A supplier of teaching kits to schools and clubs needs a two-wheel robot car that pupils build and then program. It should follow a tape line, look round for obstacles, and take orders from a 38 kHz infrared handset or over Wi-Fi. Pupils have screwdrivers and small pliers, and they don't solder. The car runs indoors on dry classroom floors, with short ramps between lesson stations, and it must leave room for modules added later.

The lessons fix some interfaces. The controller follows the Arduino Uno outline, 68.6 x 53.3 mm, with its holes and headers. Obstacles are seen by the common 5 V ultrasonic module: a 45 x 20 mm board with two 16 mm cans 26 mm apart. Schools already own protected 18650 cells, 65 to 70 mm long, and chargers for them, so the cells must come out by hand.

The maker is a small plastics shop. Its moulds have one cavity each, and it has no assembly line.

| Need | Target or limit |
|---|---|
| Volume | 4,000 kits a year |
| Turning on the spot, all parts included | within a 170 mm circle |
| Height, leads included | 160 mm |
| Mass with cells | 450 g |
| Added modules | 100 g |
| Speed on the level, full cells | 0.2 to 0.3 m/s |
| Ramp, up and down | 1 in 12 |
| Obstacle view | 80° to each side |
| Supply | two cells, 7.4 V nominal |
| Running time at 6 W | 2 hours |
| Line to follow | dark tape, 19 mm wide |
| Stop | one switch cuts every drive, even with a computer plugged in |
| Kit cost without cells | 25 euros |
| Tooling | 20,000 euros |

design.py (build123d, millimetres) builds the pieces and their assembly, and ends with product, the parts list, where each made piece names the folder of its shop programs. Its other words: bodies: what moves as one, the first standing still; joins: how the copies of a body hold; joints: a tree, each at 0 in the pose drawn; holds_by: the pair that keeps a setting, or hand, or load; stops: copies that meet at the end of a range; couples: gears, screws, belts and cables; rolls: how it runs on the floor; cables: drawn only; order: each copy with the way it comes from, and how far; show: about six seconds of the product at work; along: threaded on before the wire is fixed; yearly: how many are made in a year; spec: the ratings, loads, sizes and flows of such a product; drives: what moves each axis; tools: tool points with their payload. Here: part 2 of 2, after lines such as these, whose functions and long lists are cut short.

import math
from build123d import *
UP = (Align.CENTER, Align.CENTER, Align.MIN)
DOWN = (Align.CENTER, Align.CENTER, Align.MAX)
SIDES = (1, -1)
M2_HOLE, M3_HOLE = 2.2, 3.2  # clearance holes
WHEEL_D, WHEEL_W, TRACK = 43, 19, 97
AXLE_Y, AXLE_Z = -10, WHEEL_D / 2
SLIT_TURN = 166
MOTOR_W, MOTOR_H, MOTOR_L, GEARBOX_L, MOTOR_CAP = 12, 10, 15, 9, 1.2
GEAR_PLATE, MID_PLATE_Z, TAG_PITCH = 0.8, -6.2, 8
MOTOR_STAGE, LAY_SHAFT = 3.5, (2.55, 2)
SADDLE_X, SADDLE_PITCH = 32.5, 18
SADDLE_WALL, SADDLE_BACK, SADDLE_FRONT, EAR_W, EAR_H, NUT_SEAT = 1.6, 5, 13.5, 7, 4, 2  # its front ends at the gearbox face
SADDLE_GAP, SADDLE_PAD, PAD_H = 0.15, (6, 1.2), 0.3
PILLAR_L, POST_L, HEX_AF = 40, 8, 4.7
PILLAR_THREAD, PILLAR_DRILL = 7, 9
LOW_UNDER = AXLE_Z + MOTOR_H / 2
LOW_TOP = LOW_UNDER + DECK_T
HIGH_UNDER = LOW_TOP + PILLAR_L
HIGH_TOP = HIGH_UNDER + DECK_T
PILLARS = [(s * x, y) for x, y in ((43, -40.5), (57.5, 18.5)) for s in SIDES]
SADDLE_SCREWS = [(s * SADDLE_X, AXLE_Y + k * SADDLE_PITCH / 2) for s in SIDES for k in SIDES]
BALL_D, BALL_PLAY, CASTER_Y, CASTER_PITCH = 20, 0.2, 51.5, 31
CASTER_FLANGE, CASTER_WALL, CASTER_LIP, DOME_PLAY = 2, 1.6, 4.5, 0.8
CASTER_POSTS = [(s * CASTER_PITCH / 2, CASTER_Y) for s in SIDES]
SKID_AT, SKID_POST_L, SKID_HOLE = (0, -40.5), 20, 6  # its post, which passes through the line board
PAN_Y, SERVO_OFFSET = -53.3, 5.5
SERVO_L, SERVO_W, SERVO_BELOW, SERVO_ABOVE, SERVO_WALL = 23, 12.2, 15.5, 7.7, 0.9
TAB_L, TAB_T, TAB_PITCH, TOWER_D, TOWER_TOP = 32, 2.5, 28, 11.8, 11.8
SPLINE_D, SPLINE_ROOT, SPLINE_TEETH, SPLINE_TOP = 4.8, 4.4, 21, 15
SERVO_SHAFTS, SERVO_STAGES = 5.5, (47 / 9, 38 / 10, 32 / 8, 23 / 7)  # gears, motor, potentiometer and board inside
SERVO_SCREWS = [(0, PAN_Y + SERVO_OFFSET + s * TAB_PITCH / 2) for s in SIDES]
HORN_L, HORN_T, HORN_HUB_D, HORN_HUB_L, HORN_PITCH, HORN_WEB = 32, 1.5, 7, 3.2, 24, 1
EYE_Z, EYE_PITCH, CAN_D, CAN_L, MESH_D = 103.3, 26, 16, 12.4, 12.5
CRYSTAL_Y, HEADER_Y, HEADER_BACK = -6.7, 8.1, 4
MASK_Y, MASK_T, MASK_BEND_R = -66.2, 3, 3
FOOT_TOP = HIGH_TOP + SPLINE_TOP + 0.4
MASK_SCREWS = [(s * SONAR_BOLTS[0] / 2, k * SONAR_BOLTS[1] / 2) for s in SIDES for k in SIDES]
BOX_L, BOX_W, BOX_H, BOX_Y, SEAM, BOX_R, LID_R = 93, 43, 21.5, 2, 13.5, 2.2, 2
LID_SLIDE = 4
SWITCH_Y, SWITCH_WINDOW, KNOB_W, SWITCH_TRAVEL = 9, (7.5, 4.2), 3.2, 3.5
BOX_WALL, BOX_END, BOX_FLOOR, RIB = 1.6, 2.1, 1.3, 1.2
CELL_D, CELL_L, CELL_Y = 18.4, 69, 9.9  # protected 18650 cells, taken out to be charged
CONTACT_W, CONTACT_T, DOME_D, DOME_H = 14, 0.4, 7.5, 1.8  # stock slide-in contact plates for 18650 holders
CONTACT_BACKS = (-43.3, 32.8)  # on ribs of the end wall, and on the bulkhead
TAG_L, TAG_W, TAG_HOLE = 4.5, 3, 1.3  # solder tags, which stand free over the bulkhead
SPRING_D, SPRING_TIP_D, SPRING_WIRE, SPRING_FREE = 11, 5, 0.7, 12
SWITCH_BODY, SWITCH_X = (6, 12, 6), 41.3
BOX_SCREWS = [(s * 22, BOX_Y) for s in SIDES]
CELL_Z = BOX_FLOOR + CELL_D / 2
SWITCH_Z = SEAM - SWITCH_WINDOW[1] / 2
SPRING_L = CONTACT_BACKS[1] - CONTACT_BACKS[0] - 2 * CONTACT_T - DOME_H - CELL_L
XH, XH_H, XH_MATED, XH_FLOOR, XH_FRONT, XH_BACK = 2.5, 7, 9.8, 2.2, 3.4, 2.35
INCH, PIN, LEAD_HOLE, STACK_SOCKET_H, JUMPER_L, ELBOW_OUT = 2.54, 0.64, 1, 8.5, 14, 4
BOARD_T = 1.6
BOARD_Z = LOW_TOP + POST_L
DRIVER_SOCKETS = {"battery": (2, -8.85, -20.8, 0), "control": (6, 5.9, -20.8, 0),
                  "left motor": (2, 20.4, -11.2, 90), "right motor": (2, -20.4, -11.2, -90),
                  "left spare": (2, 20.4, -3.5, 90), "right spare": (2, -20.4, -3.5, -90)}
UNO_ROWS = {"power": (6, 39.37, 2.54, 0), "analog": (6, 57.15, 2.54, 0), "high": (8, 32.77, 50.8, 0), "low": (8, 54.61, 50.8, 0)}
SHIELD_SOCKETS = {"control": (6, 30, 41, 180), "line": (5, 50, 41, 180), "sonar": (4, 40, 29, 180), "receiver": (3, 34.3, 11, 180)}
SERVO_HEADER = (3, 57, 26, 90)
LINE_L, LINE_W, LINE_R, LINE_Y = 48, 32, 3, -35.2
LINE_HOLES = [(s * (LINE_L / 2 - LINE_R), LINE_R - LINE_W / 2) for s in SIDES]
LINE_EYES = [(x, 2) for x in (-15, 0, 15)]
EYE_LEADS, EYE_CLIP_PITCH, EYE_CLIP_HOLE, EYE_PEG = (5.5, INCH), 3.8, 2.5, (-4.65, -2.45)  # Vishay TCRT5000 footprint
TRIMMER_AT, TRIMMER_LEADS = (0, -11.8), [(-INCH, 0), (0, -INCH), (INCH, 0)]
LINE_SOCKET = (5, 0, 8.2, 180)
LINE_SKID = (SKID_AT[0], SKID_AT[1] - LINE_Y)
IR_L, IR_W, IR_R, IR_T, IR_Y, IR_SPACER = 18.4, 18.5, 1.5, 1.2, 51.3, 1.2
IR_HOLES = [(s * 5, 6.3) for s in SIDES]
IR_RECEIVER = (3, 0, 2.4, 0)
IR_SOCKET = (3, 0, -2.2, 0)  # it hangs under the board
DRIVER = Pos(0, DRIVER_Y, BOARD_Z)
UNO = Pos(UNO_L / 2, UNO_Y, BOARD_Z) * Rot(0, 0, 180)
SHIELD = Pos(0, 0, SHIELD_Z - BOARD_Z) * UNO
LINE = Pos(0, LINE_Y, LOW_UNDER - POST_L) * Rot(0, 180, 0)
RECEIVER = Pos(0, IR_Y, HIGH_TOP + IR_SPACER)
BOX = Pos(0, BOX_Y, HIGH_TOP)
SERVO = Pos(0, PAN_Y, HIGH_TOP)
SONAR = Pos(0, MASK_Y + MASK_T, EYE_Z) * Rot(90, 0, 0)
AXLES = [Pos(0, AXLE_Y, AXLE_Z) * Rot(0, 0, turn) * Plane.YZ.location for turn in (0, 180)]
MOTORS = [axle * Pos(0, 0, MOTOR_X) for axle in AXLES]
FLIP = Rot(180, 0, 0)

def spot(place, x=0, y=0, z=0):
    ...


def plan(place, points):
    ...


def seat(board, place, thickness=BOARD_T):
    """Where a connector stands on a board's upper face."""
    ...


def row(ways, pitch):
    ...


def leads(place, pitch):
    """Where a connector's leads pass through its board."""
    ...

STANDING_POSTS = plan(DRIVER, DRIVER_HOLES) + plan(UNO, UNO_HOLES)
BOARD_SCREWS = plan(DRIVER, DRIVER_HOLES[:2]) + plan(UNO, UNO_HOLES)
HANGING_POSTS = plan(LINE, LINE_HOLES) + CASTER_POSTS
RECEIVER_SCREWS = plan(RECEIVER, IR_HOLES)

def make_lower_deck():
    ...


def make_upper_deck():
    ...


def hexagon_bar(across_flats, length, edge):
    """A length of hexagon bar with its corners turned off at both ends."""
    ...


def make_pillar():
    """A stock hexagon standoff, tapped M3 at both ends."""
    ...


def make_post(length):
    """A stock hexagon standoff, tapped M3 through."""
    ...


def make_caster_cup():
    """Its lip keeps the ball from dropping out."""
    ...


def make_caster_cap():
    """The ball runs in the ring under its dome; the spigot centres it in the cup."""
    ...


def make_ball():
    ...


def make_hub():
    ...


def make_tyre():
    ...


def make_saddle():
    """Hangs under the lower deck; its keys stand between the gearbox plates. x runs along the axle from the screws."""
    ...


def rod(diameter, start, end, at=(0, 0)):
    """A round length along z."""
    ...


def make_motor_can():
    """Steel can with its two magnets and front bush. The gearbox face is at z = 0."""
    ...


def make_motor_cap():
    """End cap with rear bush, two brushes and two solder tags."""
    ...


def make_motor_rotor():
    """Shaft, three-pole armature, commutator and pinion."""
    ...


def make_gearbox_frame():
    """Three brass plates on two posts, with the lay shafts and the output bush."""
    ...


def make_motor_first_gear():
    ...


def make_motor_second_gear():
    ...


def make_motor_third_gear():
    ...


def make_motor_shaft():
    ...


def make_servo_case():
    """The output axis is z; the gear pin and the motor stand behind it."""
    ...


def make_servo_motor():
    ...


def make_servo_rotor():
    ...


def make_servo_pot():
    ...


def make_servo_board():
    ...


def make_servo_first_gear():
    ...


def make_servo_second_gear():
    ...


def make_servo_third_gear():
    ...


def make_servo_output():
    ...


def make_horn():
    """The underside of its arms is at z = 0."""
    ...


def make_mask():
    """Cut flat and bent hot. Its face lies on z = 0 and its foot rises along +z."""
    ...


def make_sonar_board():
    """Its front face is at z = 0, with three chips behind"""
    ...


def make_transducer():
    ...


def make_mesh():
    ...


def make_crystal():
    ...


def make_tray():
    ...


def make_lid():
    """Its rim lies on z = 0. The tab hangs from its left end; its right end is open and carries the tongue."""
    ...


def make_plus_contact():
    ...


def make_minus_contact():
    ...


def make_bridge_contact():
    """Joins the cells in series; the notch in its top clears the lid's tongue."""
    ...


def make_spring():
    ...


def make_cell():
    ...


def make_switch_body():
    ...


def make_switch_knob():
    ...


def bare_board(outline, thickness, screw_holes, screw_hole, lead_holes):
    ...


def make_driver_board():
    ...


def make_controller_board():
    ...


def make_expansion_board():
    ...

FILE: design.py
def eye_leads(x=0, y=0):
    """Anode, cathode, collector and emitter of a TCRT5000."""
    return [(x + s * EYE_LEADS[0] / 2, y + k * EYE_LEADS[1] / 2) for s, k in ((-1, -1), (-1, 1), (1, -1), (1, 1))]


def eye_clips(x=0, y=0):
    return [(x, y + s * EYE_CLIP_PITCH / 2) for s in SIDES]


def eye_peg(x=0, y=0):
    return x + EYE_PEG[0], y + EYE_PEG[1]


def make_line_board():
    holes = leads(LINE_SOCKET, XH) + plan(Pos(*TRIMMER_AT), TRIMMER_LEADS) + [p for eye in LINE_EYES for p in (*eye_leads(*eye), eye_peg(*eye))]
    blank = bare_board(RectangleRounded(LINE_L, LINE_W, LINE_R), BOARD_T, LINE_HOLES, M3_HOLE, holes)
    with BuildPart() as board:
        add(blank)
        with Locations([p for eye in LINE_EYES for p in eye_clips(*eye)]):
            Hole(EYE_CLIP_HOLE / 2)
        with Locations(LINE_SKID):
            Hole(SKID_HOLE / 2)
    return board.part


def make_receiver_board():
    return bare_board(RectangleRounded(IR_L, IR_W, IR_R), IR_T, IR_HOLES, M2_HOLE, leads(IR_RECEIVER, INCH) + leads(IR_SOCKET, XH))


def pins(places, start, end, size=PIN):
    return [rod(size, start, end, at) for at in places]


def xh_shroud(ways):
    """The housing of a JST XH socket round its row of pins; the key slots face +y."""
    span = (ways - 1) * XH
    with BuildPart() as shroud:
        with Locations((0, (XH_BACK - XH_FRONT) / 2)):
            Box(span + 4.9, XH_FRONT + XH_BACK, XH_H, align=UP)
            with Locations((0, 0, XH_FLOOR)):
                Box(span + 3.3, XH_FRONT + XH_BACK - 1.6, XH_H, align=UP, mode=Mode.SUBTRACT)
        with Locations([(s * span / 2, XH_BACK, XH_FLOOR + 1) for s in SIDES]):
            Box(1.4, 2, XH_H, align=UP, mode=Mode.SUBTRACT)
        with Locations((0, 1, XH_H - 2)):
            Box(span + 6, 1, 2, align=UP, mode=Mode.SUBTRACT)
        with Locations([(x, -XH_FRONT, 0) for x, _ in row(ways, XH)]):
            Box(1.4, 2, 0.7, align=UP, mode=Mode.SUBTRACT)
        add(pins(row(ways, XH), 0, XH_H - 0.6))
    return shroud.part


def make_socket(ways):
    with BuildPart() as socket:
        add([xh_shroud(ways), *pins(row(ways, XH), -3.4, 0)])
    return socket.part


SIDE_ENTRY = Pos(0, -2.2, XH_FRONT) * Rot(90, 0, 0)


def make_side_socket(ways):
    """Lies on its plain wall, with its mouth toward -y."""
    with BuildPart() as socket:
        add([SIDE_ENTRY * xh_shroud(ways), *pins(row(ways, XH), -3.4, XH_FRONT + PIN / 2)])
        with Locations([(x, 0, XH_FRONT) for x, _ in row(ways, XH)]):
            Box(PIN - 0.1, 2.5, PIN - 0.1, align=(Align.CENTER, Align.MAX, Align.CENTER))
    return socket.part


def make_plug(ways):
    """A JST XH housing with its crimp contacts, as it sits in its socket."""
    span, middle = (ways - 1) * XH, (XH_BACK - XH_FRONT) / 2
    with BuildPart() as plug:
        with Locations((0, middle, XH_FLOOR)):
            Box(span + 3.2, XH_FRONT + XH_BACK - 1.7, XH_MATED - XH_FLOOR, align=UP)
        chamfer(plug.edges().group_by(Axis.Z)[0], 0.3)
        with Locations((0, middle, XH_MATED)):
            Box(span + 4.8, XH_FRONT + XH_BACK - 1.7, 0.9, align=DOWN)
        with Locations([(s * span / 2, XH_BACK - 0.6, XH_FLOOR + 1.2) for s in SIDES]):
            Box(1, 0.8, XH_MATED - XH_FLOOR - 1.2, align=UP)
        with Locations([(x, -0.2, XH_MATED) for x, _ in row(ways, XH)]):
            Box(1.9, 2.6, 2, align=DOWN, mode=Mode.SUBTRACT)
        add(pins(row(ways, XH), XH_FLOOR, XH_H, PIN - 0.02), mode=Mode.SUBTRACT)
    return plug.part


def make_stack_socket(ways):
    with BuildPart() as socket:
        Box(ways * INCH, INCH, STACK_SOCKET_H, align=UP)
        add(pins(row(ways, INCH), 2, STACK_SOCKET_H, PIN - 0.02), mode=Mode.SUBTRACT)
        add(pins(row(ways, INCH), -3, 0))
    return socket.part


def make_stack_pins(ways):
    """Hangs under the expansion board, whose underside is z = 0."""
    with BuildPart() as strip:
        Box(ways * INCH, INCH, INCH, align=DOWN)
        add(pins(row(ways, INCH), -INCH - 6, 3))
    return strip.part


def elbow_pins(ways, tail, height, reach):
    """A row of pins that rise from the board and turn toward -y."""
    return pins(row(ways, INCH), -tail, height + PIN / 2) + [Pos(0, 0, height) * Rot(90, 0, 0) * pin for pin in pins(row(ways, INCH), -0.1, reach, PIN - 0.04)]


def make_elbow_header():
    with BuildPart() as header:
        with Locations((0, -ELBOW_OUT)):
            Box(3 * INCH, INCH, INCH, align=(Align.CENTER, Align.MIN, Align.MIN))
        add(elbow_pins(3, 2.1, INCH / 2, ELBOW_OUT + 6))
    return header.part


def make_sonar_header():
    with BuildPart() as header:
        Box(4 * INCH, INCH, INCH, align=UP)
        add(elbow_pins(4, 2.8, HEADER_BACK, 7))
    return header.part


def make_jumper_plug(ways):
    """Crimp housings for 2.54 mm headers: the pins enter at z = 0 and the wires leave at the top."""
    with BuildPart() as plug:
        with BuildSketch():
            with Locations(row(ways, INCH)):
                RectangleRounded(INCH, INCH, 0.2)
            Rectangle(ways * INCH - 1, INCH - 0.4)
        extrude(amount=JUMPER_L)
        with Locations([(x, 0, JUMPER_L) for x, _ in row(ways, INCH)]):
            Box(1.9, 1.9, 3, align=DOWN, mode=Mode.SUBTRACT)
        with Locations([(x, INCH / 2, 6) for x, _ in row(ways, INCH)]):
            Box(1.4, 0.6, 3, mode=Mode.SUBTRACT)
        add(pins(row(ways, INCH), 0, 7, PIN - 0.06), mode=Mode.SUBTRACT)
    return plug.part


def make_receiver():
    """A 38 kHz receiver in its tin shield; the lens looks to the rear."""
    with BuildPart() as receiver:
        with Locations((0, 1.2, 0.6)):
            Box(5.6, 3.2, 6.2, align=UP)
        fillet(receiver.edges().filter_by(Axis.Y).group_by(Axis.Z)[-1], 0.4)
        with Locations((0, -0.4, 3.5)):
            Box(4.8, 0.5, 5, mode=Mode.SUBTRACT)
        with Locations((0, 2.4, 4)):
            Sphere(1.9)
        add(pins(row(3, INCH), -IR_T - 0.9, 1, 0.5))
        with Locations((0, 1.6, 0)):
            Box(5, 1, 0.6, align=UP)
    return receiver.part


def make_line_eye():
    with BuildPart() as eye:
        Box(10.2, 5.8, 5.5, align=UP)
        Box(1, 5.8, 7, align=UP)
        with Locations([(s * EYE_LEADS[0] / 2, 0, 5.4) for s in SIDES]):
            Sphere(1.5)
        add(pins(eye_leads(), -3.4, 0, 0.5) + pins([eye_peg()], -1, 0, 0.8))
        with Locations(eye_clips()):  # snap clips, without their barbs
            Box(1.5, 1.2, 3, align=DOWN)
    return eye.part


def make_trimmer():
    with BuildPart() as trimmer:
        Box(6.8, 6.8, 4.6, align=UP)
        add([rod(3.4, 4.6, 4.9), *pins(TRIMMER_LEADS, -3.4, 0, 0.5)])
        with Locations((0, 0, 4.9)):
            Box(2.6, 0.6, 1, align=DOWN, mode=Mode.SUBTRACT)
            Box(0.6, 2.6, 1, align=DOWN, mode=Mode.SUBTRACT)
        with Locations([(s * 2, -3.4, 1) for s in SIDES]):
            Box(1.6, 0.6, 2.4, align=UP, mode=Mode.SUBTRACT)
    return trimmer.part


# ---------------------------------------------------------------- standard fasteners

def make_screw(d, length, head_d, head_h, crown):
    """Cross-recessed screw; the head bears on z = 0."""
    with BuildPart() as screw:
        Cylinder(head_d / 2, head_h, align=UP)
        fillet(screw.edges().sort_by(Axis.Z)[-1], crown)
        Cylinder(d / 2, length, align=DOWN)
        chamfer(screw.edges().sort_by(Axis.Z)[0], 0.12 * d)
        with BuildSketch(Plane.XZ, Plane.YZ):
            Polygon((-0.52 * d, head_h), (-0.12 * d, head_h - d / 2), (0.12 * d, head_h - d / 2), (0.52 * d, head_h), align=None)
        extrude(amount=0.11 * d, both=True, mode=Mode.SUBTRACT)
    return screw.part


def make_pan_screw(d, length):
    """ISO 7045."""
    head_d, head_h = {1.6: (3.2, 1.3), 2: (4, 1.6), 3: (5.6, 2.4)}[d]
    return make_screw(d, length, head_d, head_h, head_h / 2)


def make_nut(d):
    """ISO 4032."""
    across_flats, height = {1.6: (3.2, 1.3), 2: (4, 1.6), 3: (5.5, 2.4)}[d]
    with BuildPart() as nut:
        add(hexagon_bar(across_flats, height, 0.1 * d))
        Hole(d / 2)
    return nut.part


def make_lock_nut():
    """ISO 10511 M2."""
    with BuildPart() as nut:
        add(make_nut(2))
        with Locations((0, 0, 1.6)):
            Cone(1.9, 1.6, 0.6, align=UP)
        Hole(1)
    return nut.part


def make_square_nut():
    """DIN 562 M2."""
    with BuildPart() as nut:
        Box(4, 4, 1.2, align=UP)
        Hole(1)
    return nut.part


def make_spacer():
    with BuildPart() as spacer:
        Cylinder(2, IR_SPACER, align=UP)
        Hole(M2_HOLE / 2)
    return spacer.part


# ---------------------------------------------------------------- places of the connectors

DRIVER_SEATS = {name: seat(DRIVER, place) for name, place in DRIVER_SOCKETS.items()}
SHIELD_SEATS = {name: seat(SHIELD, place) for name, place in SHIELD_SOCKETS.items()}
LINE_PLUG = seat(LINE, LINE_SOCKET) * SIDE_ENTRY
ELBOW_PLUG = Pos(0, -ELBOW_OUT, INCH / 2) * Rot(90, 0, 0)
SERVO_PLUG = seat(SHIELD, SERVO_HEADER) * ELBOW_PLUG
RECEIVER_SEAT = seat(RECEIVER, IR_SOCKET, 0) * FLIP
SONAR_HEADER = SONAR * Pos(0, HEADER_Y, -BOARD_T) * FLIP
SONAR_PLUG = SONAR_HEADER * Pos(0, -1.2, HEADER_BACK) * Rot(90, 0, 0)
BRIDGE = BOX * Pos(CONTACT_BACKS[0], 0, CELL_Z) * Plane.YZ.location
PLUS, MINUS = [BOX * Pos(CONTACT_BACKS[1], s * CELL_Y, CELL_Z) * Rot(0, 0, 180) * Plane.YZ.location for s in SIDES]
CELL_AXES = [BRIDGE * Pos(CELL_Y, 0, CONTACT_T), MINUS * Pos(0, 0, CONTACT_T)]
SWITCH = BOX * Pos(SWITCH_X, SWITCH_Y, SWITCH_Z)

if __name__ == "__main__":
    pillar, post, hub, tyre, saddle = make_pillar(), make_post(POST_L), make_hub(), make_tyre(), make_saddle()
    can, cap, rotor, gearbox, shaft = make_motor_can(), make_motor_cap(), make_motor_rotor(), make_gearbox_frame(), make_motor_shaft()
    first, second, third = make_motor_first_gear(), make_motor_second_gear(), make_motor_third_gear()
    transducer, mesh, spring, cell, eye = make_transducer(), make_mesh(), make_spring(), make_cell(), make_line_eye()
    socket, plug = {n: make_socket(n) for n in range(2, 7)}, {n: make_plug(n) for n in range(2, 7)}
    stack_socket, stack_pins = {n: make_stack_socket(n) for n in (6, 8)}, {n: make_stack_pins(n) for n in (6, 8)}
    spacer = make_spacer()
    wafer_screw, post_screw, caster_screw = make_screw(3, 8, 5.4, 1.1, 0.4), make_pan_screw(3, 6), make_pan_screw(3, 8)
    small_screw, servo_screw, mask_screw = make_pan_screw(2, 8), make_pan_screw(2, 10), make_pan_screw(1.6, 8)
    box_nut, small_nut, mask_nut, lock_nut, square_nut = make_nut(3), make_nut(2), make_nut(1.6), make_lock_nut(), make_square_nut()
    caster = Pos(0, CASTER_Y, BALL_D / 2)
    assembly = Compound(children=[
        Pos(0, 0, LOW_UNDER) * make_lower_deck(),  # Lower deck-1
        Pos(0, 0, HIGH_UNDER) * make_upper_deck(),  # Upper deck-1
        *[Pos(*p, LOW_TOP) * pillar for p in PILLARS],  # Pillar
        *[Pos(*p, LOW_TOP) * post for p in STANDING_POSTS],  # Post
        *[Pos(*p, LOW_UNDER - POST_L) * post for p in HANGING_POSTS],  # Post
        Pos(*SKID_AT, LOW_UNDER - SKID_POST_L) * make_post(SKID_POST_L),  # Skid post-1
        Pos(*SKID_AT, LOW_UNDER - SKID_POST_L) * FLIP * make_pan_screw(3, 6),  # Skid screw-1
        caster * make_caster_cup(),  # Caster cup-1
        caster * make_caster_cap(),  # Caster cap-1
        caster * make_ball(),  # Caster ball-1
        *[Pos(s * SADDLE_X, AXLE_Y, LOW_UNDER - SADDLE_GAP) * Rot(0, 0, 90 - 90 * s) * saddle for s in SIDES],  # Motor saddle
        *[m * can for m in MOTORS],  # Motor can
        *[m * cap for m in MOTORS],  # Motor cap
        *[m * rotor for m in MOTORS],  # Motor rotor
        *[m * gearbox for m in MOTORS],  # Gearbox frame
        *[m * Pos(*LAY_SHAFT) * first for m in MOTORS],  # Motor first gear
        *[m * second for m in MOTORS],  # Motor second gear
        *[m * Rot(0, 0, 180) * Pos(*LAY_SHAFT) * third for m in MOTORS],  # Motor third gear
        *[m * Rot(0, 0, SLIT_TURN) * shaft for m in MOTORS],  # Motor shaft
        *[a * Pos(0, 0, TRACK / 2) * Rot(0, 0, SLIT_TURN) * hub for a in AXLES],  # Hub
        *[a * Pos(0, 0, TRACK / 2) * tyre for a in AXLES],  # Tyre
        SERVO * make_servo_case(),  # Servo case-1
        SERVO * Pos(0, 2 * SERVO_SHAFTS) * make_servo_motor(),  # Servo motor-1
        SERVO * Pos(0, 2 * SERVO_SHAFTS) * make_servo_rotor(),  # Servo rotor-1
        SERVO * make_servo_pot(),  # Servo potentiometer-1
        SERVO * make_servo_board(),  # Servo board-1
        SERVO * Pos(0, SERVO_SHAFTS) * make_servo_first_gear(),  # Servo first gear-1
        SERVO * make_servo_second_gear(),  # Servo second gear-1
        SERVO * Pos(0, SERVO_SHAFTS) * make_servo_third_gear(),  # Servo third gear-1
        SERVO * make_servo_output(),  # Servo output-1
        Pos(0, PAN_Y, FOOT_TOP) * make_horn(),  # Horn-1
        Pos(0, MASK_Y, EYE_Z) * Rot(0, 0, 180) * Rot(90, 0, 0) * make_mask(),  # Mask-1
        SONAR * make_sonar_board(),  # Sonar board-1
        *[SONAR * Pos(s * EYE_PITCH / 2, 0) * transducer for s in SIDES],  # Transducer
        *[SONAR * Pos(s * EYE_PITCH / 2, 0, CAN_L - 0.7) * mesh for s in SIDES],  # Transducer mesh
        SONAR * Pos(0, CRYSTAL_Y) * make_crystal(),  # Sonar crystal-1
        SONAR_HEADER * make_sonar_header(),  # Sonar header-1
        SONAR_PLUG * make_jumper_plug(4),  # Sonar plug-1
        BOX * make_tray(),  # Battery tray-1
        BOX * Pos(0, 0, SEAM) * make_lid(),  # Battery lid-1
        BRIDGE * make_bridge_contact(),  # Bridge contact-1
        PLUS * make_plus_contact(),  # Plus contact-1
        MINUS * make_minus_contact(),  # Minus contact-1
        *[place * spring for place in CELL_AXES],  # Cell spring
        *[place * Pos(0, 0, SPRING_L) * cell for place in CELL_AXES],  # Cell
        SWITCH * make_switch_body(),  # Switch body-1
        SWITCH * Pos(0, SWITCH_TRAVEL / 2) * make_switch_knob(),  # Switch knob-1
        DRIVER * make_driver_board(),  # Driver board-1
        UNO * make_controller_board(),  # Controller board-1
        SHIELD * make_expansion_board(),  # Expansion board-1
        LINE * make_line_board(),  # Line board-1
        RECEIVER * make_receiver_board(),  # Receiver board-1
        *[DRIVER_SEATS[n] * socket[2] for n in ("battery", "left motor", "right motor", "left spare", "right spare")],  # Socket 2-way
        *[place * socket[3] for place in (SHIELD_SEATS["receiver"], RECEIVER_SEAT)],  # Socket 3-way
        SHIELD_SEATS["sonar"] * socket[4],  # Socket 4-way-1
        SHIELD_SEATS["line"] * socket[5],  # Socket 5-way-1
        *[seats["control"] * socket[6] for seats in (DRIVER_SEATS, SHIELD_SEATS)],  # Socket 6-way
        seat(LINE, LINE_SOCKET) * make_side_socket(5),  # Side socket-1
        *[DRIVER_SEATS[n] * plug[2] for n in ("battery", "left motor", "right motor")],  # Plug 2-way
        *[place * plug[3] for place in (SHIELD_SEATS["receiver"], RECEIVER_SEAT)],  # Plug 3-way
        SHIELD_SEATS["sonar"] * plug[4],  # Plug 4-way-1
        *[place * plug[5] for place in (SHIELD_SEATS["line"], LINE_PLUG)],  # Plug 5-way
        *[seats["control"] * plug[6] for seats in (DRIVER_SEATS, SHIELD_SEATS)],  # Plug 6-way
        *[seat(UNO, UNO_ROWS[n]) * stack_socket[6] for n in ("power", "analog")],  # Short header socket
        *[seat(UNO, UNO_ROWS[n]) * stack_socket[8] for n in ("high", "low")],  # Long header socket
        *[seat(SHIELD, UNO_ROWS[n], 0) * stack_pins[6] for n in ("power", "analog")],  # Short pin strip
        *[seat(SHIELD, UNO_ROWS[n], 0) * stack_pins[8] for n in ("high", "low")],  # Long pin strip
        seat(SHIELD, SERVO_HEADER) * make_elbow_header(),  # Elbow header-1
        SERVO_PLUG * make_jumper_plug(3),  # Jumper plug-1
        seat(RECEIVER, IR_RECEIVER, IR_T) * make_receiver(),  # Infrared receiver-1
        *[LINE * Pos(*p, BOARD_T) * eye for p in LINE_EYES],  # Line sensor
        LINE * Pos(*TRIMMER_AT, BOARD_T) * make_trimmer(),  # Trimmer-1
        *[Pos(*p, HIGH_TOP) * spacer for p in RECEIVER_SCREWS],  # Spacer
        *[Pos(*p, LOW_UNDER) * FLIP * wafer_screw for p in PILLARS],  # Wafer screw
        *[Pos(*p, HIGH_TOP) * wafer_screw for p in PILLARS],  # Wafer screw
        *[Pos(*p, HIGH_TOP + BOX_FLOOR) * wafer_screw for p in BOX_SCREWS],  # Wafer screw
        *[Pos(*p, HIGH_UNDER) * FLIP * box_nut for p in BOX_SCREWS],  # Box nut
        *[Pos(*p, LOW_UNDER) * FLIP * post_screw for p in STANDING_POSTS],  # Post screw
        *[Pos(*p, LOW_TOP) * post_screw for p in HANGING_POSTS + [SKID_AT]],  # Post screw
        *[Pos(*p, BOARD_Z + BOARD_T) * post_screw for p in BOARD_SCREWS],  # Post screw
        *[LINE * Pos(*p, BOARD_T) * post_screw for p in LINE_HOLES],  # Post screw
        *[Pos(*p, LOW_UNDER - POST_L - 2 * CASTER_FLANGE) * FLIP * caster_screw for p in CASTER_POSTS],  # Caster screw
        *[Pos(*p, LOW_TOP) * small_screw for p in SADDLE_SCREWS],  # Small screw
        *[RECEIVER * Pos(*p, IR_T) * small_screw for p in IR_HOLES],  # Small screw
        *[Pos(*p, HIGH_TOP + TAB_T) * servo_screw for p in SERVO_SCREWS],  # Servo screw
        *[Pos(*p, LOW_UNDER - SADDLE_GAP - NUT_SEAT) * FLIP * lock_nut for p in SADDLE_SCREWS],  # Lock nut
        *[Pos(*p, HIGH_UNDER) * FLIP * small_nut for p in RECEIVER_SCREWS],  # Small nut
        *[Pos(*p, HIGH_UNDER) * FLIP * square_nut for p in SERVO_SCREWS],  # Square nut
        SERVO * Pos(0, 0, SPLINE_TOP + HORN_WEB) * make_pan_screw(2, 5),  # Horn screw-1
        *[SONAR * Pos(*p, MASK_T) * mask_screw for p in MASK_SCREWS],  # Mask screw
        *[Pos(s * HORN_PITCH / 2, PAN_Y, FOOT_TOP - MASK_T) * FLIP * mask_screw for s in SIDES],  # Mask screw
        *[SONAR * Pos(*p, -BOARD_T) * FLIP * mask_nut for p in MASK_SCREWS],  # Mask nut
        *[Pos(s * HORN_PITCH / 2, PAN_Y, FOOT_TOP + HORN_T + z) * mask_nut for z in (0, 1.3) for s in SIDES],  # Mask nut
    ])


# ---------------------------------------------------------------- wiring
# Rails
#   Battery: two 18650 cells in series, 7.4 V (8.4 V full), through the slide switch, the battery lead, a 2 A resettable
#     fuse and a reverse diode on the driver board. The switch is the stop: it cuts every drive, whatever else is
#     plugged in. The cells are charged outside.
#   Motors: the battery rail through the L298P (2 A a bridge, about 1.8 V lost), 0.36 A each when stalled.
#   Drive 5 V, 2 A: step-down converter on the driver board, for the L298P's logic, and through the control lead and the
#     expansion board for the servo (0.65 A stalled) and the logic rail.
#   Logic 5 V, 0.33 A: controller 0.25 A, line sensors 60 mA, sonar 15 mA. The drive rail feeds it through a diode on the
#     expansion board, so nothing flows back to the drives. For programming, the USB port at the rear feeds it through
#     a 0.5 A resettable fuse and a diode, or the supply jack through a regulator. A TVS array guards the port's lines.
#   3.3 V, 0.8 A: regulator on the controller: Wi-Fi module, USB bridge, infrared receiver.
# Loads and inputs
#   Right motor: bridge A (GPIO5, GPIO4), right motor lead. Left motor: bridge B (GPIO12, GPIO13), left motor lead.
#   Pan servo, with its own driver and potentiometer: GPIO15 through 1k, servo lead. There are no brakes, encoders or fans.
#   Sonar: trigger GPIO16, which is no boot strap; echo GPIO14 through a divider, sonar ribbon.
#   Three line sensors: comparators on the line board, line lead, resistor ladder to the analog input.
#   Infrared receiver: GPIO0, receiver lead.

BLACK, RED, WHITE, GREY, PURPLE = "black plastic", "#e0202a plastic", "white plastic", "grey plastic", "#a855a8 plastic"

BROWN, ORANGE, YELLOW, GREEN = "#6b3a26 plastic", "#f59a1b plastic", "yellow plastic", "green plastic"


def mouth(place, ways, pitch, height):
    """Where each wire leaves a plug, and the way it points."""
    return [(spot(place, x, 0, height), spot(place, z=1) - spot(place)) for x, _ in row(ways, pitch)]


def xh_mouth(place, ways):
    return mouth(place, ways, XH, XH_MATED - 2)


def jumper_mouth(place, ways):
    return mouth(place, ways, INCH, JUMPER_L - 3)


def harness(d, colours, starts, way, ends, on_head=0):
    """Wires side by side. Each station of the way is a point, and the step from one wire to the next there."""
    wires = []
    for k, (colour, (start, leaves), (end, arrives)) in enumerate(zip(colours, starts, ends)):
        share = k - (len(colours) - 1) / 2
        points = [start, *[Vector(p) + Vector(step) * share for p, step in way], end]
        heads = [leaves, *[(b - a).normalized() + (c - b).normalized() for a, b, c in zip(points, points[1:], points[2:])], -arrives]
        wires.append({"d": d, "finish": colour, "through": [["head" if n < on_head else "frame", [round(v, 2) for v in p], [round(v, 3) for v in h.normalized()]]
                                                            for n, (p, h) in enumerate(zip(points, heads))]})
    return wires


def wire(d, colour, start, way, end):
    return harness(d, [colour], [start], [(p, (0, 0, 0)) for p in way], [end])


def tag(contact, toward):
    """The hole in the solder tag of a cell contact."""
    return spot(contact, 0, CONTACT_W / 2 - CONTACT_T, TAG_HOLE - TAG_L), Vector(toward)


def switch_tag(y, toward):
    return spot(SWITCH, -SWITCH_BODY[0] / 2 - 2, y), Vector(toward)


def motor_tags(m):
    return [(spot(m, s * TAG_PITCH / 2, 0, -GEARBOX_L - MOTOR_L - 2), spot(m) - spot(m, z=1)) for s in SIDES]


battery_plug = xh_mouth(DRIVER_SEATS["battery"], 2)
servo_lead = [(spot(SERVO, x, SERVO_OFFSET - SERVO_L / 2 + 1, 3.2 - SERVO_BELOW), Vector(0, -1, 0)) for x, _ in row(3, 1.25)]
cables = [
    *harness(1.4, [BLACK, WHITE, GREY, PURPLE], jumper_mouth(SONAR_PLUG, 4), [
        ((0, -57.5, 127.5), (2.4, 0, 0)), ((0.5, -54.5, 135.5), (2, 0, 0)), ((0.2, -46, 139.3), (1.7, 0, 0)), ((-0.5, -36, 135.7), (1.5, 0, 0)),
        ((-1.3, -27.5, 126), (1.45, 0, 0)), ((-2.1, -22.5, 111), (1.45, 0, 0)), ((-2.8, -21, 93), (1.45, 0, 0)), ((-2, -21, 80), (1.45, 0, 0)),
        ((1, -20, 72), (1.45, 0, 0)), ((2.5, -13, 67), (1.45, 0, 0)), ((-3, 5, 67), (1.6, 0, 0)), ((-5.7, 16.5, 66.8), (2.3, 0, 0))],
        xh_mouth(SHIELD_SEATS["sonar"], 4), on_head=3),
    *harness(1.2, [BROWN, RED, ORANGE], servo_lead, [
        ((0.7, -62, 59.7), (1.1, 0, 0.6)), ((5.2, -65.2, 57.8), (0.3, 0, 1.2)), ((9.8, -60.5, 56.7), (0, 0, 1.2)), ((10.5, -48, 57.5), (-0.3, 0, 1.2)),
        ((15, -28, 59), (0, 0, 1.25)), ((28, -16, 55), (0, -0.6, 1.1)), ((43, -10, 48.5), (0.4, -0.8, 0.9)), ((51.5, -2, 50), (0.9, 0, 0.9)),
        ((51.5, 9, 55), (1.1, 0.4, 0.4)), ((40, 13, 61), (0.2, 1.2, 0)), ((22, -4, 64), (-0.8, 0.9, 0)), ((8, -12, 63.8), (-0.3, -0.3, 1.2)), ((-7, -13.7, 63.5), (0, -1.1, -0.5)),
        ((-30, -11, 61), (-0.4, -0.8, 0.9)), ((-49, 8, 56), (0.4, 0, 1.2)), ((-47.5, 21.5, 53.3), (1.1, -1.2, 0.4))], jumper_mouth(SERVO_PLUG, 3)),
    *wire(1.6, RED, switch_tag(-3, (-0.3, -1, 0)), [(35.5, 3.4, 83.4), (35.4, -4.1, 81.9), (37.4, -9.1, 82), (41.3, -11.6, 83.2), (46.4, -13.1, 83.8), (50, -16.2, 81.4), (48.9, -22.6, 75.6),
        (44.7, -29.9, 74), (35, -31.5, 74.8), (27.1, -29, 79.6), (20.8, -26, 87.8), (11.4, -24, 90.4), (1, -24.6, 89.8), (-5.8, -25.3, 85), (-7.2, -25.6, 77), (-6.5, -25.5, 68),
        (-1, -28, 58), (0, -38, 53.5), (-3, -49, 54), (-6, -54.5, 53)], battery_plug[1]),
    *wire(1.6, BLACK, tag(MINUS, (0.35, -0.65, -1)), [(41.3, -11.6, 85.2), (47.3, -12.3, 84.9), (51.2, -14.5, 81.7), (50.4, -19.4, 75.7), (42.8, -23, 74), (33.7, -24.7, 77), (25.1, -23.4, 83.4),
        (18.4, -22.4, 89.8), (10.7, -22.6, 92.9), (0, -23, 91.5), (-7, -23.2, 86), (-9, -23.3, 77), (-8, -23, 67), (2, -21, 62.8), (20, -25.5, 62), (29.5, -32, 54), (31.5, -41, 48.5),
        (26.5, -50.5, 49), (18.5, -52, 50.3), (8, -50, 49.5), (-2, -48, 51), (-8.6, -52, 53)], battery_plug[0]),
    *wire(1, RED, tag(PLUS, (0, -0.1, -1)), [], switch_tag(0, (-0.4, 0.2, 1))),
    *harness(1.3, [BLACK] * 6, xh_mouth(DRIVER_SEATS["control"], 6), [
        ((6.3, -55.5, 51.5), (2.4, 0, 0)), ((8.5, -49, 54), (1.8, 0, 0)), ((11, -39, 54.5), (1.4, 0, 0)), ((10, -22, 56), (1.4, 0, 0)), ((6, -4, 63), (1.8, 0, 0)), ((4.3, 5, 65.3), (2.4, 0, 0))],
        xh_mouth(SHIELD_SEATS["control"], 6)),
    *harness(1.2, [BLACK, RED], motor_tags(MOTORS[0])[::-1], [
        ((14, -9, 22.5), (0, 4, 0)), ((10.5, -7, 28), (0, 1.4, 0)), ((10.5, -7, 42), (0, 1.4, 0)), ((11, -14, 49.5), (1.4, 0, 0)), ((12.5, -34, 51), (1.4, 0, 0)), ((17, -45.5, 52.8), (0.5, 2, 0))],
        xh_mouth(DRIVER_SEATS["left motor"], 2)),
    *harness(1.2, [BLACK, RED], motor_tags(MOTORS[1])[::-1], [
        ((-14, -9, 22.5), (0, -4, 0)), ((-11.5, -7, 28), (0, -1.4, 0)), ((-11.5, -7, 42), (0, -1.4, 0)), ((-11.5, -14, 49.5), (1.4, 0, 0)), ((-12, -36, 53), (1.4, 0, 0)), ((-16.5, -46.5, 53), (0.5, -2, 0))],
        xh_mouth(DRIVER_SEATS["right motor"], 2)),
    *harness(1.2, [BLACK] * 5, xh_mouth(LINE_PLUG, 5), [
        ((0, -11.5, 14.6), (2, 0, 0)), ((-1, -6.5, 22), (1.4, 0, 0)), ((-3, -7, 36), (1.4, 0, 0)), ((-7, -7, 52), (1.4, 0, 0)), ((-13, -3, 63), (1.8, 0, 0)), ((-15.7, 5, 65.5), (2.4, 0, 0))],
        xh_mouth(SHIELD_SEATS["line"], 5)),
    *harness(1.2, [YELLOW, RED, BLACK], xh_mouth(RECEIVER_SEAT, 3), [
        ((0.3, 50.3, 61.5), (2.3, 0, 0)), ((3, 55, 57), (1.4, -0.8, 0)), ((12, 57.5, 56), (0, -1.3, 0)), ((28, 50.5, 56), (-0.8, -1, 0)), ((41, 35, 57), (-1.3, -0.3, 0)),
        ((38, 21, 60), (-0.9, 0.9, 0)), ((24, 17.5, 63), (0, 1.3, 0)), ((10, 24.5, 65), (1, 0.9, 0)), ((1.5, 33, 66.5), (1.7, 0.5, 0)), ((0, 38.2, 64.6), (2.4, 0, 0))],
        xh_mouth(SHIELD_SEATS["receiver"], 3)),
]


# ---------------------------------------------------------------- the product

def copies(name, first, last=None):
    return [f"{name}-{k}" for k in range(first, (last or first) + 1)]


def put(what, way=None, travel=15):
    step = {"put": [what] if isinstance(what, str) else what}
    return step | {"from": list(way), "travel": travel} if way else step


def group(name, *steps):
    return {"group": name, "steps": list(steps)}


def hinge(name, place, **more):
    return {"name": name, "type": "hinge", "on": "frame", "moves": name, "at": list(spot(place)), "axis": list(spot(place, z=1) - spot(place)), **more}


def tapped(d, pitch, start, end, male=False):
    return {"male": male, "d": d, "pitch": pitch, "from": [0, 0, start], "to": [0, 0, end]}


def made(folder, material, finish, **more):
    return {"folder": folder, "material": material, "finish": finish, **more}


def bought(name, finish, material, grams, **more):
    return {"bought": name, "finish": finish, "material": material, "grams": grams, **more}


ABOVE, BELOW, FRONT, BEHIND = (0, 0, 1), (0, 0, -1), (0, -1, 0), (0, 1, 0)
GEARMOTOR = "N20 gear motor 6 V 0.36 A 100 rpm with 150:1 spur gearbox"
MICRO_SERVO = "SG90 micro servo 5 V 0.65 A with 261:1 spur gearbox"
ULTRASONIC = "HC-SR04 ultrasonic sensor module 5 V 15 mA"
CELL_CONTACTS = f"18650 holder contacts, slide-in, nickel-plated steel {CONTACT_T}, with conical springs {SPRING_D} x {SPRING_FREE} free"
SLIDE_SWITCH = "slide switch 30 V 3 A"
MOTOR_TRAIN = ["Motor shaft", "Motor third gear", "Motor second gear", "Motor first gear", "Motor rotor"]
SERVO_TRAIN = ["Servo output", "Servo third gear", "Servo second gear", "Servo first gear", "Servo rotor"]
MOTOR_PARTS = ["Gearbox frame", "Motor can", "Motor cap", *MOTOR_TRAIN]
SERVO_PARTS = [f"{n}-1" for n in ("Servo case", "Servo motor", "Servo potentiometer", "Servo board", *SERVO_TRAIN)]
SONAR_PARTS = ["Sonar board-1", "Sonar crystal-1", "Sonar header-1", *copies("Transducer", 1, 2), *copies("Transducer mesh", 1, 2)]
SOLDERED = {
    "Driver board-1": [*copies("Socket 2-way", 1, 5), "Socket 6-way-1"],
    "Controller board-1": copies("Short header socket", 1, 2) + copies("Long header socket", 1, 2),
    "Expansion board-1": ["Socket 3-way-1", "Socket 4-way-1", "Socket 5-way-1", "Socket 6-way-2", "Elbow header-1"],
    "Line board-1": [*copies("Line sensor", 1, 3), "Trimmer-1", "Side socket-1"],
    "Receiver board-1": ["Infrared receiver-1", "Socket 3-way-2"]}
PIN_STRIPS = copies("Short pin strip", 1, 2) + copies("Long pin strip", 1, 2)
PLUGGED = [*zip(copies("Plug 2-way", 1, 3), copies("Socket 2-way", 1, 3)), *zip(copies("Plug 6-way", 1, 2), copies("Socket 6-way", 1, 2)),
           *[(f"Plug {n}-way-1", f"Socket {n}-way-1") for n in (3, 4, 5)], ("Plug 3-way-2", "Socket 3-way-2"), ("Plug 5-way-2", "Side socket-1"),
           ("Sonar plug-1", "Sonar header-1"), ("Jumper plug-1", "Elbow header-1"), *zip(PIN_STRIPS, SOLDERED["Controller board-1"])]

gear_bodies, gear_joints, gear_couples = {}, [], []
for output, stem, number, train, stages, axes in [
        *[(f"{side} wheel", side, k + 1, MOTOR_TRAIN, [MOTOR_STAGE] * 4, [m * Rot(0, 0, 180) * Pos(*LAY_SHAFT), m, m * Pos(*LAY_SHAFT), m])
          for k, (side, m) in enumerate(zip(("left", "right"), MOTORS))],
        ("head", "pan", 1, SERVO_TRAIN, SERVO_STAGES[::-1], [SERVO * Pos(0, n * SERVO_SHAFTS) for n in (1, 0, 1, 2)])]:
    for slower, faster, ratio, axis in zip(train, train[1:], stages, axes):
        name = f"{stem} {faster.split(' ', 1)[1]}"
        gear_bodies[name] = [f"{faster}-{number}"]
        gear_joints.append(hinge(name, axis))
        gear_couples.append({"follows": name, "drive": "head pan" if output == "head" else output, "ratio": -ratio, "between": [f"{faster}-{number}", f"{slower}-{number}"], "unit": True})
        output = name

product = {
    "name": "Two-wheel round robot car kit",
    "yearly": 4000,
    "pieces": {
        "Lower deck": made("lower_deck", "acrylic", "#16161a plastic"),
        "Upper deck": made("upper_deck", "acrylic", "#16161a plastic"),
        "Mask": made("mask", "acrylic", "#16161a plastic"),
        "Caster cup": made("caster_cup", "acetal (POM)", WHITE),
        "Caster cap": made("caster_cap", "acetal (POM)", WHITE),
        "Motor saddle": made("motor_saddle", "PA6", WHITE),
        "Hub": made("hub", "ABS", WHITE),
        "Tyre": made("tyre", "rubber NR", "black rubber"),
        "Battery tray": made("battery_tray", "ABS", "#242427 plastic"),
        "Battery lid": made("battery_lid", "ABS", "#242427 plastic"),
        # The boards are bought ready soldered, and the pieces marked "on its board" come with them.
        "Driver board": bought("motor driver board, ready soldered", BLACK, "FR4", 7.4),
        "Controller board": bought("Wi-Fi controller board, ready soldered", BLACK, "FR4", 10.9),
        "Expansion board": bought("expansion board, ready soldered", BLACK, "FR4", 7.9),
        "Line board": bought("line sensor board, ready soldered", BLACK, "FR4", 4.4),
        "Receiver board": bought("infrared receiver board, ready soldered", BLACK, "FR4", 0.75),
        "Pillar": bought(f"brass hexagon standoff M3x{PILLAR_L}, female both ends", "brass", "brass", 5.5,
                         threads=[tapped(3, 0.5, 0, PILLAR_THREAD), tapped(3, 0.5, PILLAR_L, PILLAR_L - PILLAR_THREAD)]),
        "Post": bought(f"brass hexagon standoff M3x{POST_L}, tapped through", "brass", "brass", 0.8, threads=[tapped(3, 0.5, 0, POST_L)]),
        "Skid post": bought(f"nylon hexagon standoff M3x{SKID_POST_L}, tapped through", WHITE, "PA6", 0.3, threads=[tapped(3, 0.5, 0, SKID_POST_L)]),
        "Skid screw": bought("nylon pan-head screw M3x6", WHITE, "PA6", 0.1, threads=[tapped(3, 0.5, 0, -6, male=True)]),
        **{f"{name} contact": bought(CELL_CONTACTS, "nickel", "steel", grams, flexible=True) for name, grams in (("Bridge", 1.4), ("Plus", 0.65), ("Minus", 0.65))},
        "Cell spring": bought(CELL_CONTACTS, "nickel", "spring steel", 0.4),
        "Caster ball": {"bought": f"BALL {BALL_D}"},
        "Motor can": bought(GEARMOTOR, "steel", "steel", 3.6),
        "Motor cap": bought(GEARMOTOR, BLACK, "PA6", 0.3),
        "Motor rotor": bought(GEARMOTOR, "copper", "steel", 2.2),
        "Gearbox frame": bought(GEARMOTOR, "brass", "brass", 2.6),
        **{f"Motor {n} gear": bought(GEARMOTOR, "steel", "steel", 0.2) for n in ("first", "second", "third")},
        "Motor shaft": bought(GEARMOTOR, "steel", "steel", 0.8),
        "Servo case": bought(MICRO_SERVO, "#1436b4 plastic", "PC", 2.8),  # three translucent shells on four screws
        "Servo motor": bought(MICRO_SERVO, "steel", "steel", 2.4),
        "Servo rotor": bought(MICRO_SERVO, "copper", "steel", 1.5),
        "Servo potentiometer": bought(MICRO_SERVO, GREEN, "PA6", 0.9),
        "Servo board": bought(MICRO_SERVO, GREEN, "FR4", 0.6),
        **{f"Servo {n} gear": bought(MICRO_SERVO, WHITE, "acetal (POM)", 0.15) for n in ("first", "second", "third")},
        "Servo output": bought(MICRO_SERVO, WHITE, "acetal (POM)", 0.35, threads=[tapped(2, 0.4, SPLINE_TOP, SPLINE_TOP - 5)]),
        "Horn": bought("SG90 double-arm horn, 21 teeth", WHITE, "PA6", 0.4),
        "Sonar board": bought(ULTRASONIC, "#14508c plastic", "FR4", 3.6),
        "Transducer": bought(ULTRASONIC, "aluminium", "aluminium", 2),
        "Transducer mesh": bought(ULTRASONIC, "blackened steel", "steel", 0.05),
        "Sonar crystal": bought(ULTRASONIC, "nickel", "steel", 0.5),
        "Sonar header": bought(ULTRASONIC, BLACK, "brass", 0.3),
        "Sonar plug": bought("crimp plug 2.54 mm 4-way", BLACK, "PA6", 0.6),
        "Jumper plug": bought("crimp plug 2.54 mm 3-way", BLACK, "PA6", 0.45),
        "Cell": bought("protected 18650 lithium-ion cell 3.7 V 2000 mAh", "#2a62c8 plastic", "steel", 46),  # a steel can in a sleeve
        "Switch body": bought(SLIDE_SWITCH, "blackened steel", "steel", 1),
        "Switch knob": bought(SLIDE_SWITCH, BLACK, "PA6", 0.1),
        **{f"Socket {n}-way": bought(f"JST XH socket B{n}B-XH-A 3 A, on its board", WHITE, "PA6", 0.12 * n) for n in range(2, 7)},
        **{f"Plug {n}-way": bought(f"JST XH plug XHP-{n} 3 A", WHITE, "PA6", 0.12 * n) for n in range(2, 7)},
        "Side socket": bought("JST XH socket S5B-XH-A 3 A, on its board", WHITE, "PA6", 0.7),
        "Short header socket": bought("header socket 2.54 mm 6-way, on its board", BLACK, "PBT-GF30", 0.5),
        "Long header socket": bought("header socket 2.54 mm 8-way, on its board", BLACK, "PBT-GF30", 0.7),
        "Short pin strip": bought("pin header 2.54 mm 6-way, on its board", BLACK, "brass", 0.35),
        "Long pin strip": bought("pin header 2.54 mm 8-way, on its board", BLACK, "brass", 0.45),
        "Elbow header": bought("right-angle pin header 2.54 mm 3-way, on its board", BLACK, "brass", 0.2),
        "Infrared receiver": bought("VS1838B infrared receiver 38 kHz 3.3 V, on its board", "nickel", "steel", 0.4),
        "Line sensor": bought("TCRT5000 reflective sensor, on its board", BLACK, "PC", 0.3),
        "Trimmer": bought("3362P trimmer potentiometer 10k, on its board", "#1478d2 plastic", "PBT-GF30", 0.4),
        "Spacer": bought("nylon spacer 2.2 x 4 x 1.2", BLACK, "PA6", 0.02),
        "Wafer screw": bought("wafer-head screw M3x8, cross recess", "nickel", "steel", 0.55, threads=[tapped(3, 0.5, 0, -8, male=True)]),
        "Post screw": {"bought": "ISO7045 M3x6", "finish": "nickel"},
        "Caster screw": {"bought": "ISO7045 M3x8", "finish": "nickel"},
        "Small screw": {"bought": "ISO7045 M2x8", "finish": "nickel"},
        "Servo screw": {"bought": "ISO7045 M2x10", "finish": "nickel"},
        "Horn screw": {"bought": "ISO7045 M2x5", "finish": "nickel"},
        "Mask screw": {"bought": "ISO7045 M1.6x8", "finish": "nickel"},
        "Box nut": {"bought": "ISO4032 M3", "finish": "nickel"},
        "Small nut": {"bought": "ISO4032 M2", "finish": "nickel"},
        "Lock nut": {"bought": "ISO10511 M2", "finish": "nickel"},
        "Square nut": bought("DIN 562 square nut M2", "nickel", "steel", 0.12, threads=[tapped(2, 0.4, 0, 1.2)]),
        "Mask nut": {"bought": "ISO4032 M1.6", "finish": "nickel"}},
    "bodies": {
        "frame": ["Lower deck-1"],
        "left wheel": ["Motor shaft-1", "Hub-1", "Tyre-1"],
        "right wheel": ["Motor shaft-2", "Hub-2", "Tyre-2"],
        "head": ["Servo output-1", "Horn-1", "Horn screw-1", "Mask-1", "Sonar plug-1", *SONAR_PARTS, *copies("Mask screw", 1, 6), *copies("Mask nut", 1, 8)],
        "caster": ["Caster ball-1"],
        "power switch": ["Switch knob-1"],
        **gear_bodies},
    "joins": [
        *[[f"Motor shaft-{k}", f"Hub-{k}", "press"] for k in (1, 2)],
        *[[f"Hub-{k}", f"Tyre-{k}", "press"] for k in (1, 2)],  # stretched over the hub and kept by its lips
        *[[part, board, "solder"] for board, parts in SOLDERED.items() for part in parts],
        *[[strip, "Expansion board-1", "solder"] for strip in PIN_STRIPS],
        *[[a, b, "press"] for a, b in PLUGGED],  # plugged by hand and held by the contacts' springs
        ["Battery lid-1", "Battery tray-1", "snap"]],  # it is pressed at the grip and slid off to change the cells
    "joints": [
        hinge("left wheel", MOTORS[0]),
        hinge("right wheel", MOTORS[1]),
        hinge("head pan", SERVO * Pos(0, 0, TOWER_TOP), moves="head", range=[-90, 90]),
        {"name": "caster", "type": "ball", "on": "frame", "moves": "caster", "at": [0, CASTER_Y, BALL_D / 2], "axis": [1, 0, 0]},
        {"name": "power switch", "type": "slide", "on": "frame", "moves": "power switch", "at": list(spot(SWITCH)), "axis": [0, -1, 0], "range": [0, SWITCH_TRAVEL],
         "holds_by": ["Switch knob-1", "Switch body-1"]},
        *gear_joints],
    "stops": [{"joint": "power switch", "at": end, "between": ["Switch knob-1", "Switch body-1"]} for end in (0, SWITCH_TRAVEL)],
    "couples": gear_couples,
    # The wheels' speed and peak are those of full cells, which leave the motors 6 V.
    "drives": [
        {"joint": "left wheel", "by": ["Motor can-1", "Motor rotor-1"], "rated": 0.025, "peak": 0.1, "speed": 600},
        {"joint": "right wheel", "by": ["Motor can-2", "Motor rotor-2"], "rated": 0.025, "peak": 0.1, "speed": 600},
        {"joint": "head pan", "by": ["Servo motor-1", "Servo rotor-1"], "rated": 0.05, "peak": 0.15, "speed": 500}],
    "tools": [{"on": "Upper deck-1", "at": [30, 38, HIGH_TOP], "payload_kg": 0.1}],
    "rolls": {"along": [0, -1, 0], "wheels": [["left wheel", "Tyre-1"], ["right wheel", "Tyre-2"], ["caster.turn", "Caster ball-1"]]},  # it also steers, by unequal wheel speeds
    "cables": cables,
    # The boards come ready soldered: the steps that fill them are the board maker's.
    # The battery leads are soldered to their plates and the switch before these go into the tray.
    # The top stands on edge beside the chassis while its four leads, each 120 mm or longer, are plugged in; then it is laid on the pillars.
    "order": [
        put("Lower deck-1"),
        put(copies("Post", 1, 8), ABOVE), put(copies("Post screw", 1, 8), BELOW),
        put([*copies("Post", 9, 12), "Skid post-1"], BELOW), put(copies("Post screw", 9, 13), ABOVE), put("Skid screw-1", BELOW),
        put(copies("Pillar", 1, 4), ABOVE), put(copies("Wafer screw", 1, 4), BELOW),
        *[step for k in (1, 2) for step in (put([f"{n}-{k}" for n in MOTOR_PARTS], BELOW, 20), put(f"Motor saddle-{k}", BELOW, 20))],
        put(copies("Lock nut", 1, 4), BELOW), put(copies("Small screw", 1, 4), ABOVE),
        put("Caster cap-1", BELOW), put("Caster ball-1", BELOW), put("Caster cup-1", BELOW, 20), put(copies("Caster screw", 1, 2), BELOW),
        group("line", put("Line board-1"), put(SOLDERED["Line board-1"], BELOW), put("Plug 5-way-2", BEHIND, 8)),
        put("@line", BELOW, 20), put(copies("Post screw", 20, 21), BELOW),
        *[step for k, s in zip((1, 2), SIDES) for step in (group(f"wheel {k}", put(f"Hub-{k}"), put(f"Tyre-{k}", (s, 0, 0), 22)), put(f"@wheel {k}", (s, 0, 0), 30))],
        group("driver", put("Driver board-1"), *[put(part, ABOVE) for part in SOLDERED["Driver board-1"]]),
        put("@driver", ABOVE, 40), put(copies("Post screw", 14, 15), ABOVE),
        group("controller", put("Controller board-1"), put(SOLDERED["Controller board-1"], ABOVE)),
        put("@controller", ABOVE, 40), put(copies("Post screw", 16, 19), ABOVE),
        group("expansion", put("Expansion board-1"), put(SOLDERED["Expansion board-1"], ABOVE), put(PIN_STRIPS, BELOW)),
        put("@expansion", ABOVE, 30),
        put([*copies("Plug 2-way", 1, 3), "Plug 3-way-1", "Plug 4-way-1", "Plug 5-way-1", *copies("Plug 6-way", 1, 2)], ABOVE), put("Jumper plug-1", (-1, 0, 0), 8),
        group("receiver", put("Receiver board-1"), put("Infrared receiver-1", ABOVE), put("Socket 3-way-2", BELOW), put("Plug 3-way-2", BELOW)),
        group("top", put("Upper deck-1"),
              put(SERVO_PARTS, ABOVE, 25), put(copies("Servo screw", 1, 2), ABOVE), put(copies("Square nut", 1, 2), BELOW),
              put(copies("Spacer", 1, 2), ABOVE), put("@receiver", ABOVE), put(copies("Small screw", 5, 6), ABOVE), put(copies("Small nut", 1, 2), BELOW),
              put("Battery tray-1", ABOVE, 20), put(copies("Wafer screw", 9, 10), ABOVE, 25), put(copies("Box nut", 1, 2), BELOW),
              put(["Bridge contact-1", "Cell spring-1"], ABOVE, 20), put(["Minus contact-1", "Cell spring-2"], ABOVE, 20), put("Plus contact-1", ABOVE, 20),
              put(["Switch body-1", "Switch knob-1"], ABOVE)),
        put("@top", ABOVE, 25), put(copies("Wafer screw", 5, 8), ABOVE),
        group("sensor head", put("Mask-1"), put("Horn-1", ABOVE), put(copies("Mask screw", 5, 6), BELOW), put(copies("Mask nut", 5, 6), ABOVE),
              put(copies("Mask nut", 7, 8), ABOVE),  # jam nuts
              put(SONAR_PARTS, BEHIND, 30), put(copies("Mask screw", 1, 4), FRONT), put(copies("Mask nut", 1, 4), BEHIND)),
        put("@sensor head", ABOVE), put("Horn screw-1", ABOVE, 40), put("Sonar plug-1", ABOVE),
        put(copies("Cell", 1, 2), ABOVE, 25),
        put("Battery lid-1") | {"path": [[LID_SLIDE, 0, 0], [0, 0, 20]]}],
    "show": [
        {"move": {"power switch": SWITCH_TRAVEL}, "seconds": 0.4},
        {"move": {"roll": 140}, "seconds": 1.5},
        {"move": {"head pan": 80}, "seconds": 0.7},
        {"move": {"head pan": -80}, "seconds": 1.2},
        {"move": {"head pan": 0}, "seconds": 0.7},
        {"move": {"roll": 0}, "seconds": 1.5}],
    "spec": {"grams": 385, "volts": 7.4, "watts": 6, "run_hours": 2},
}
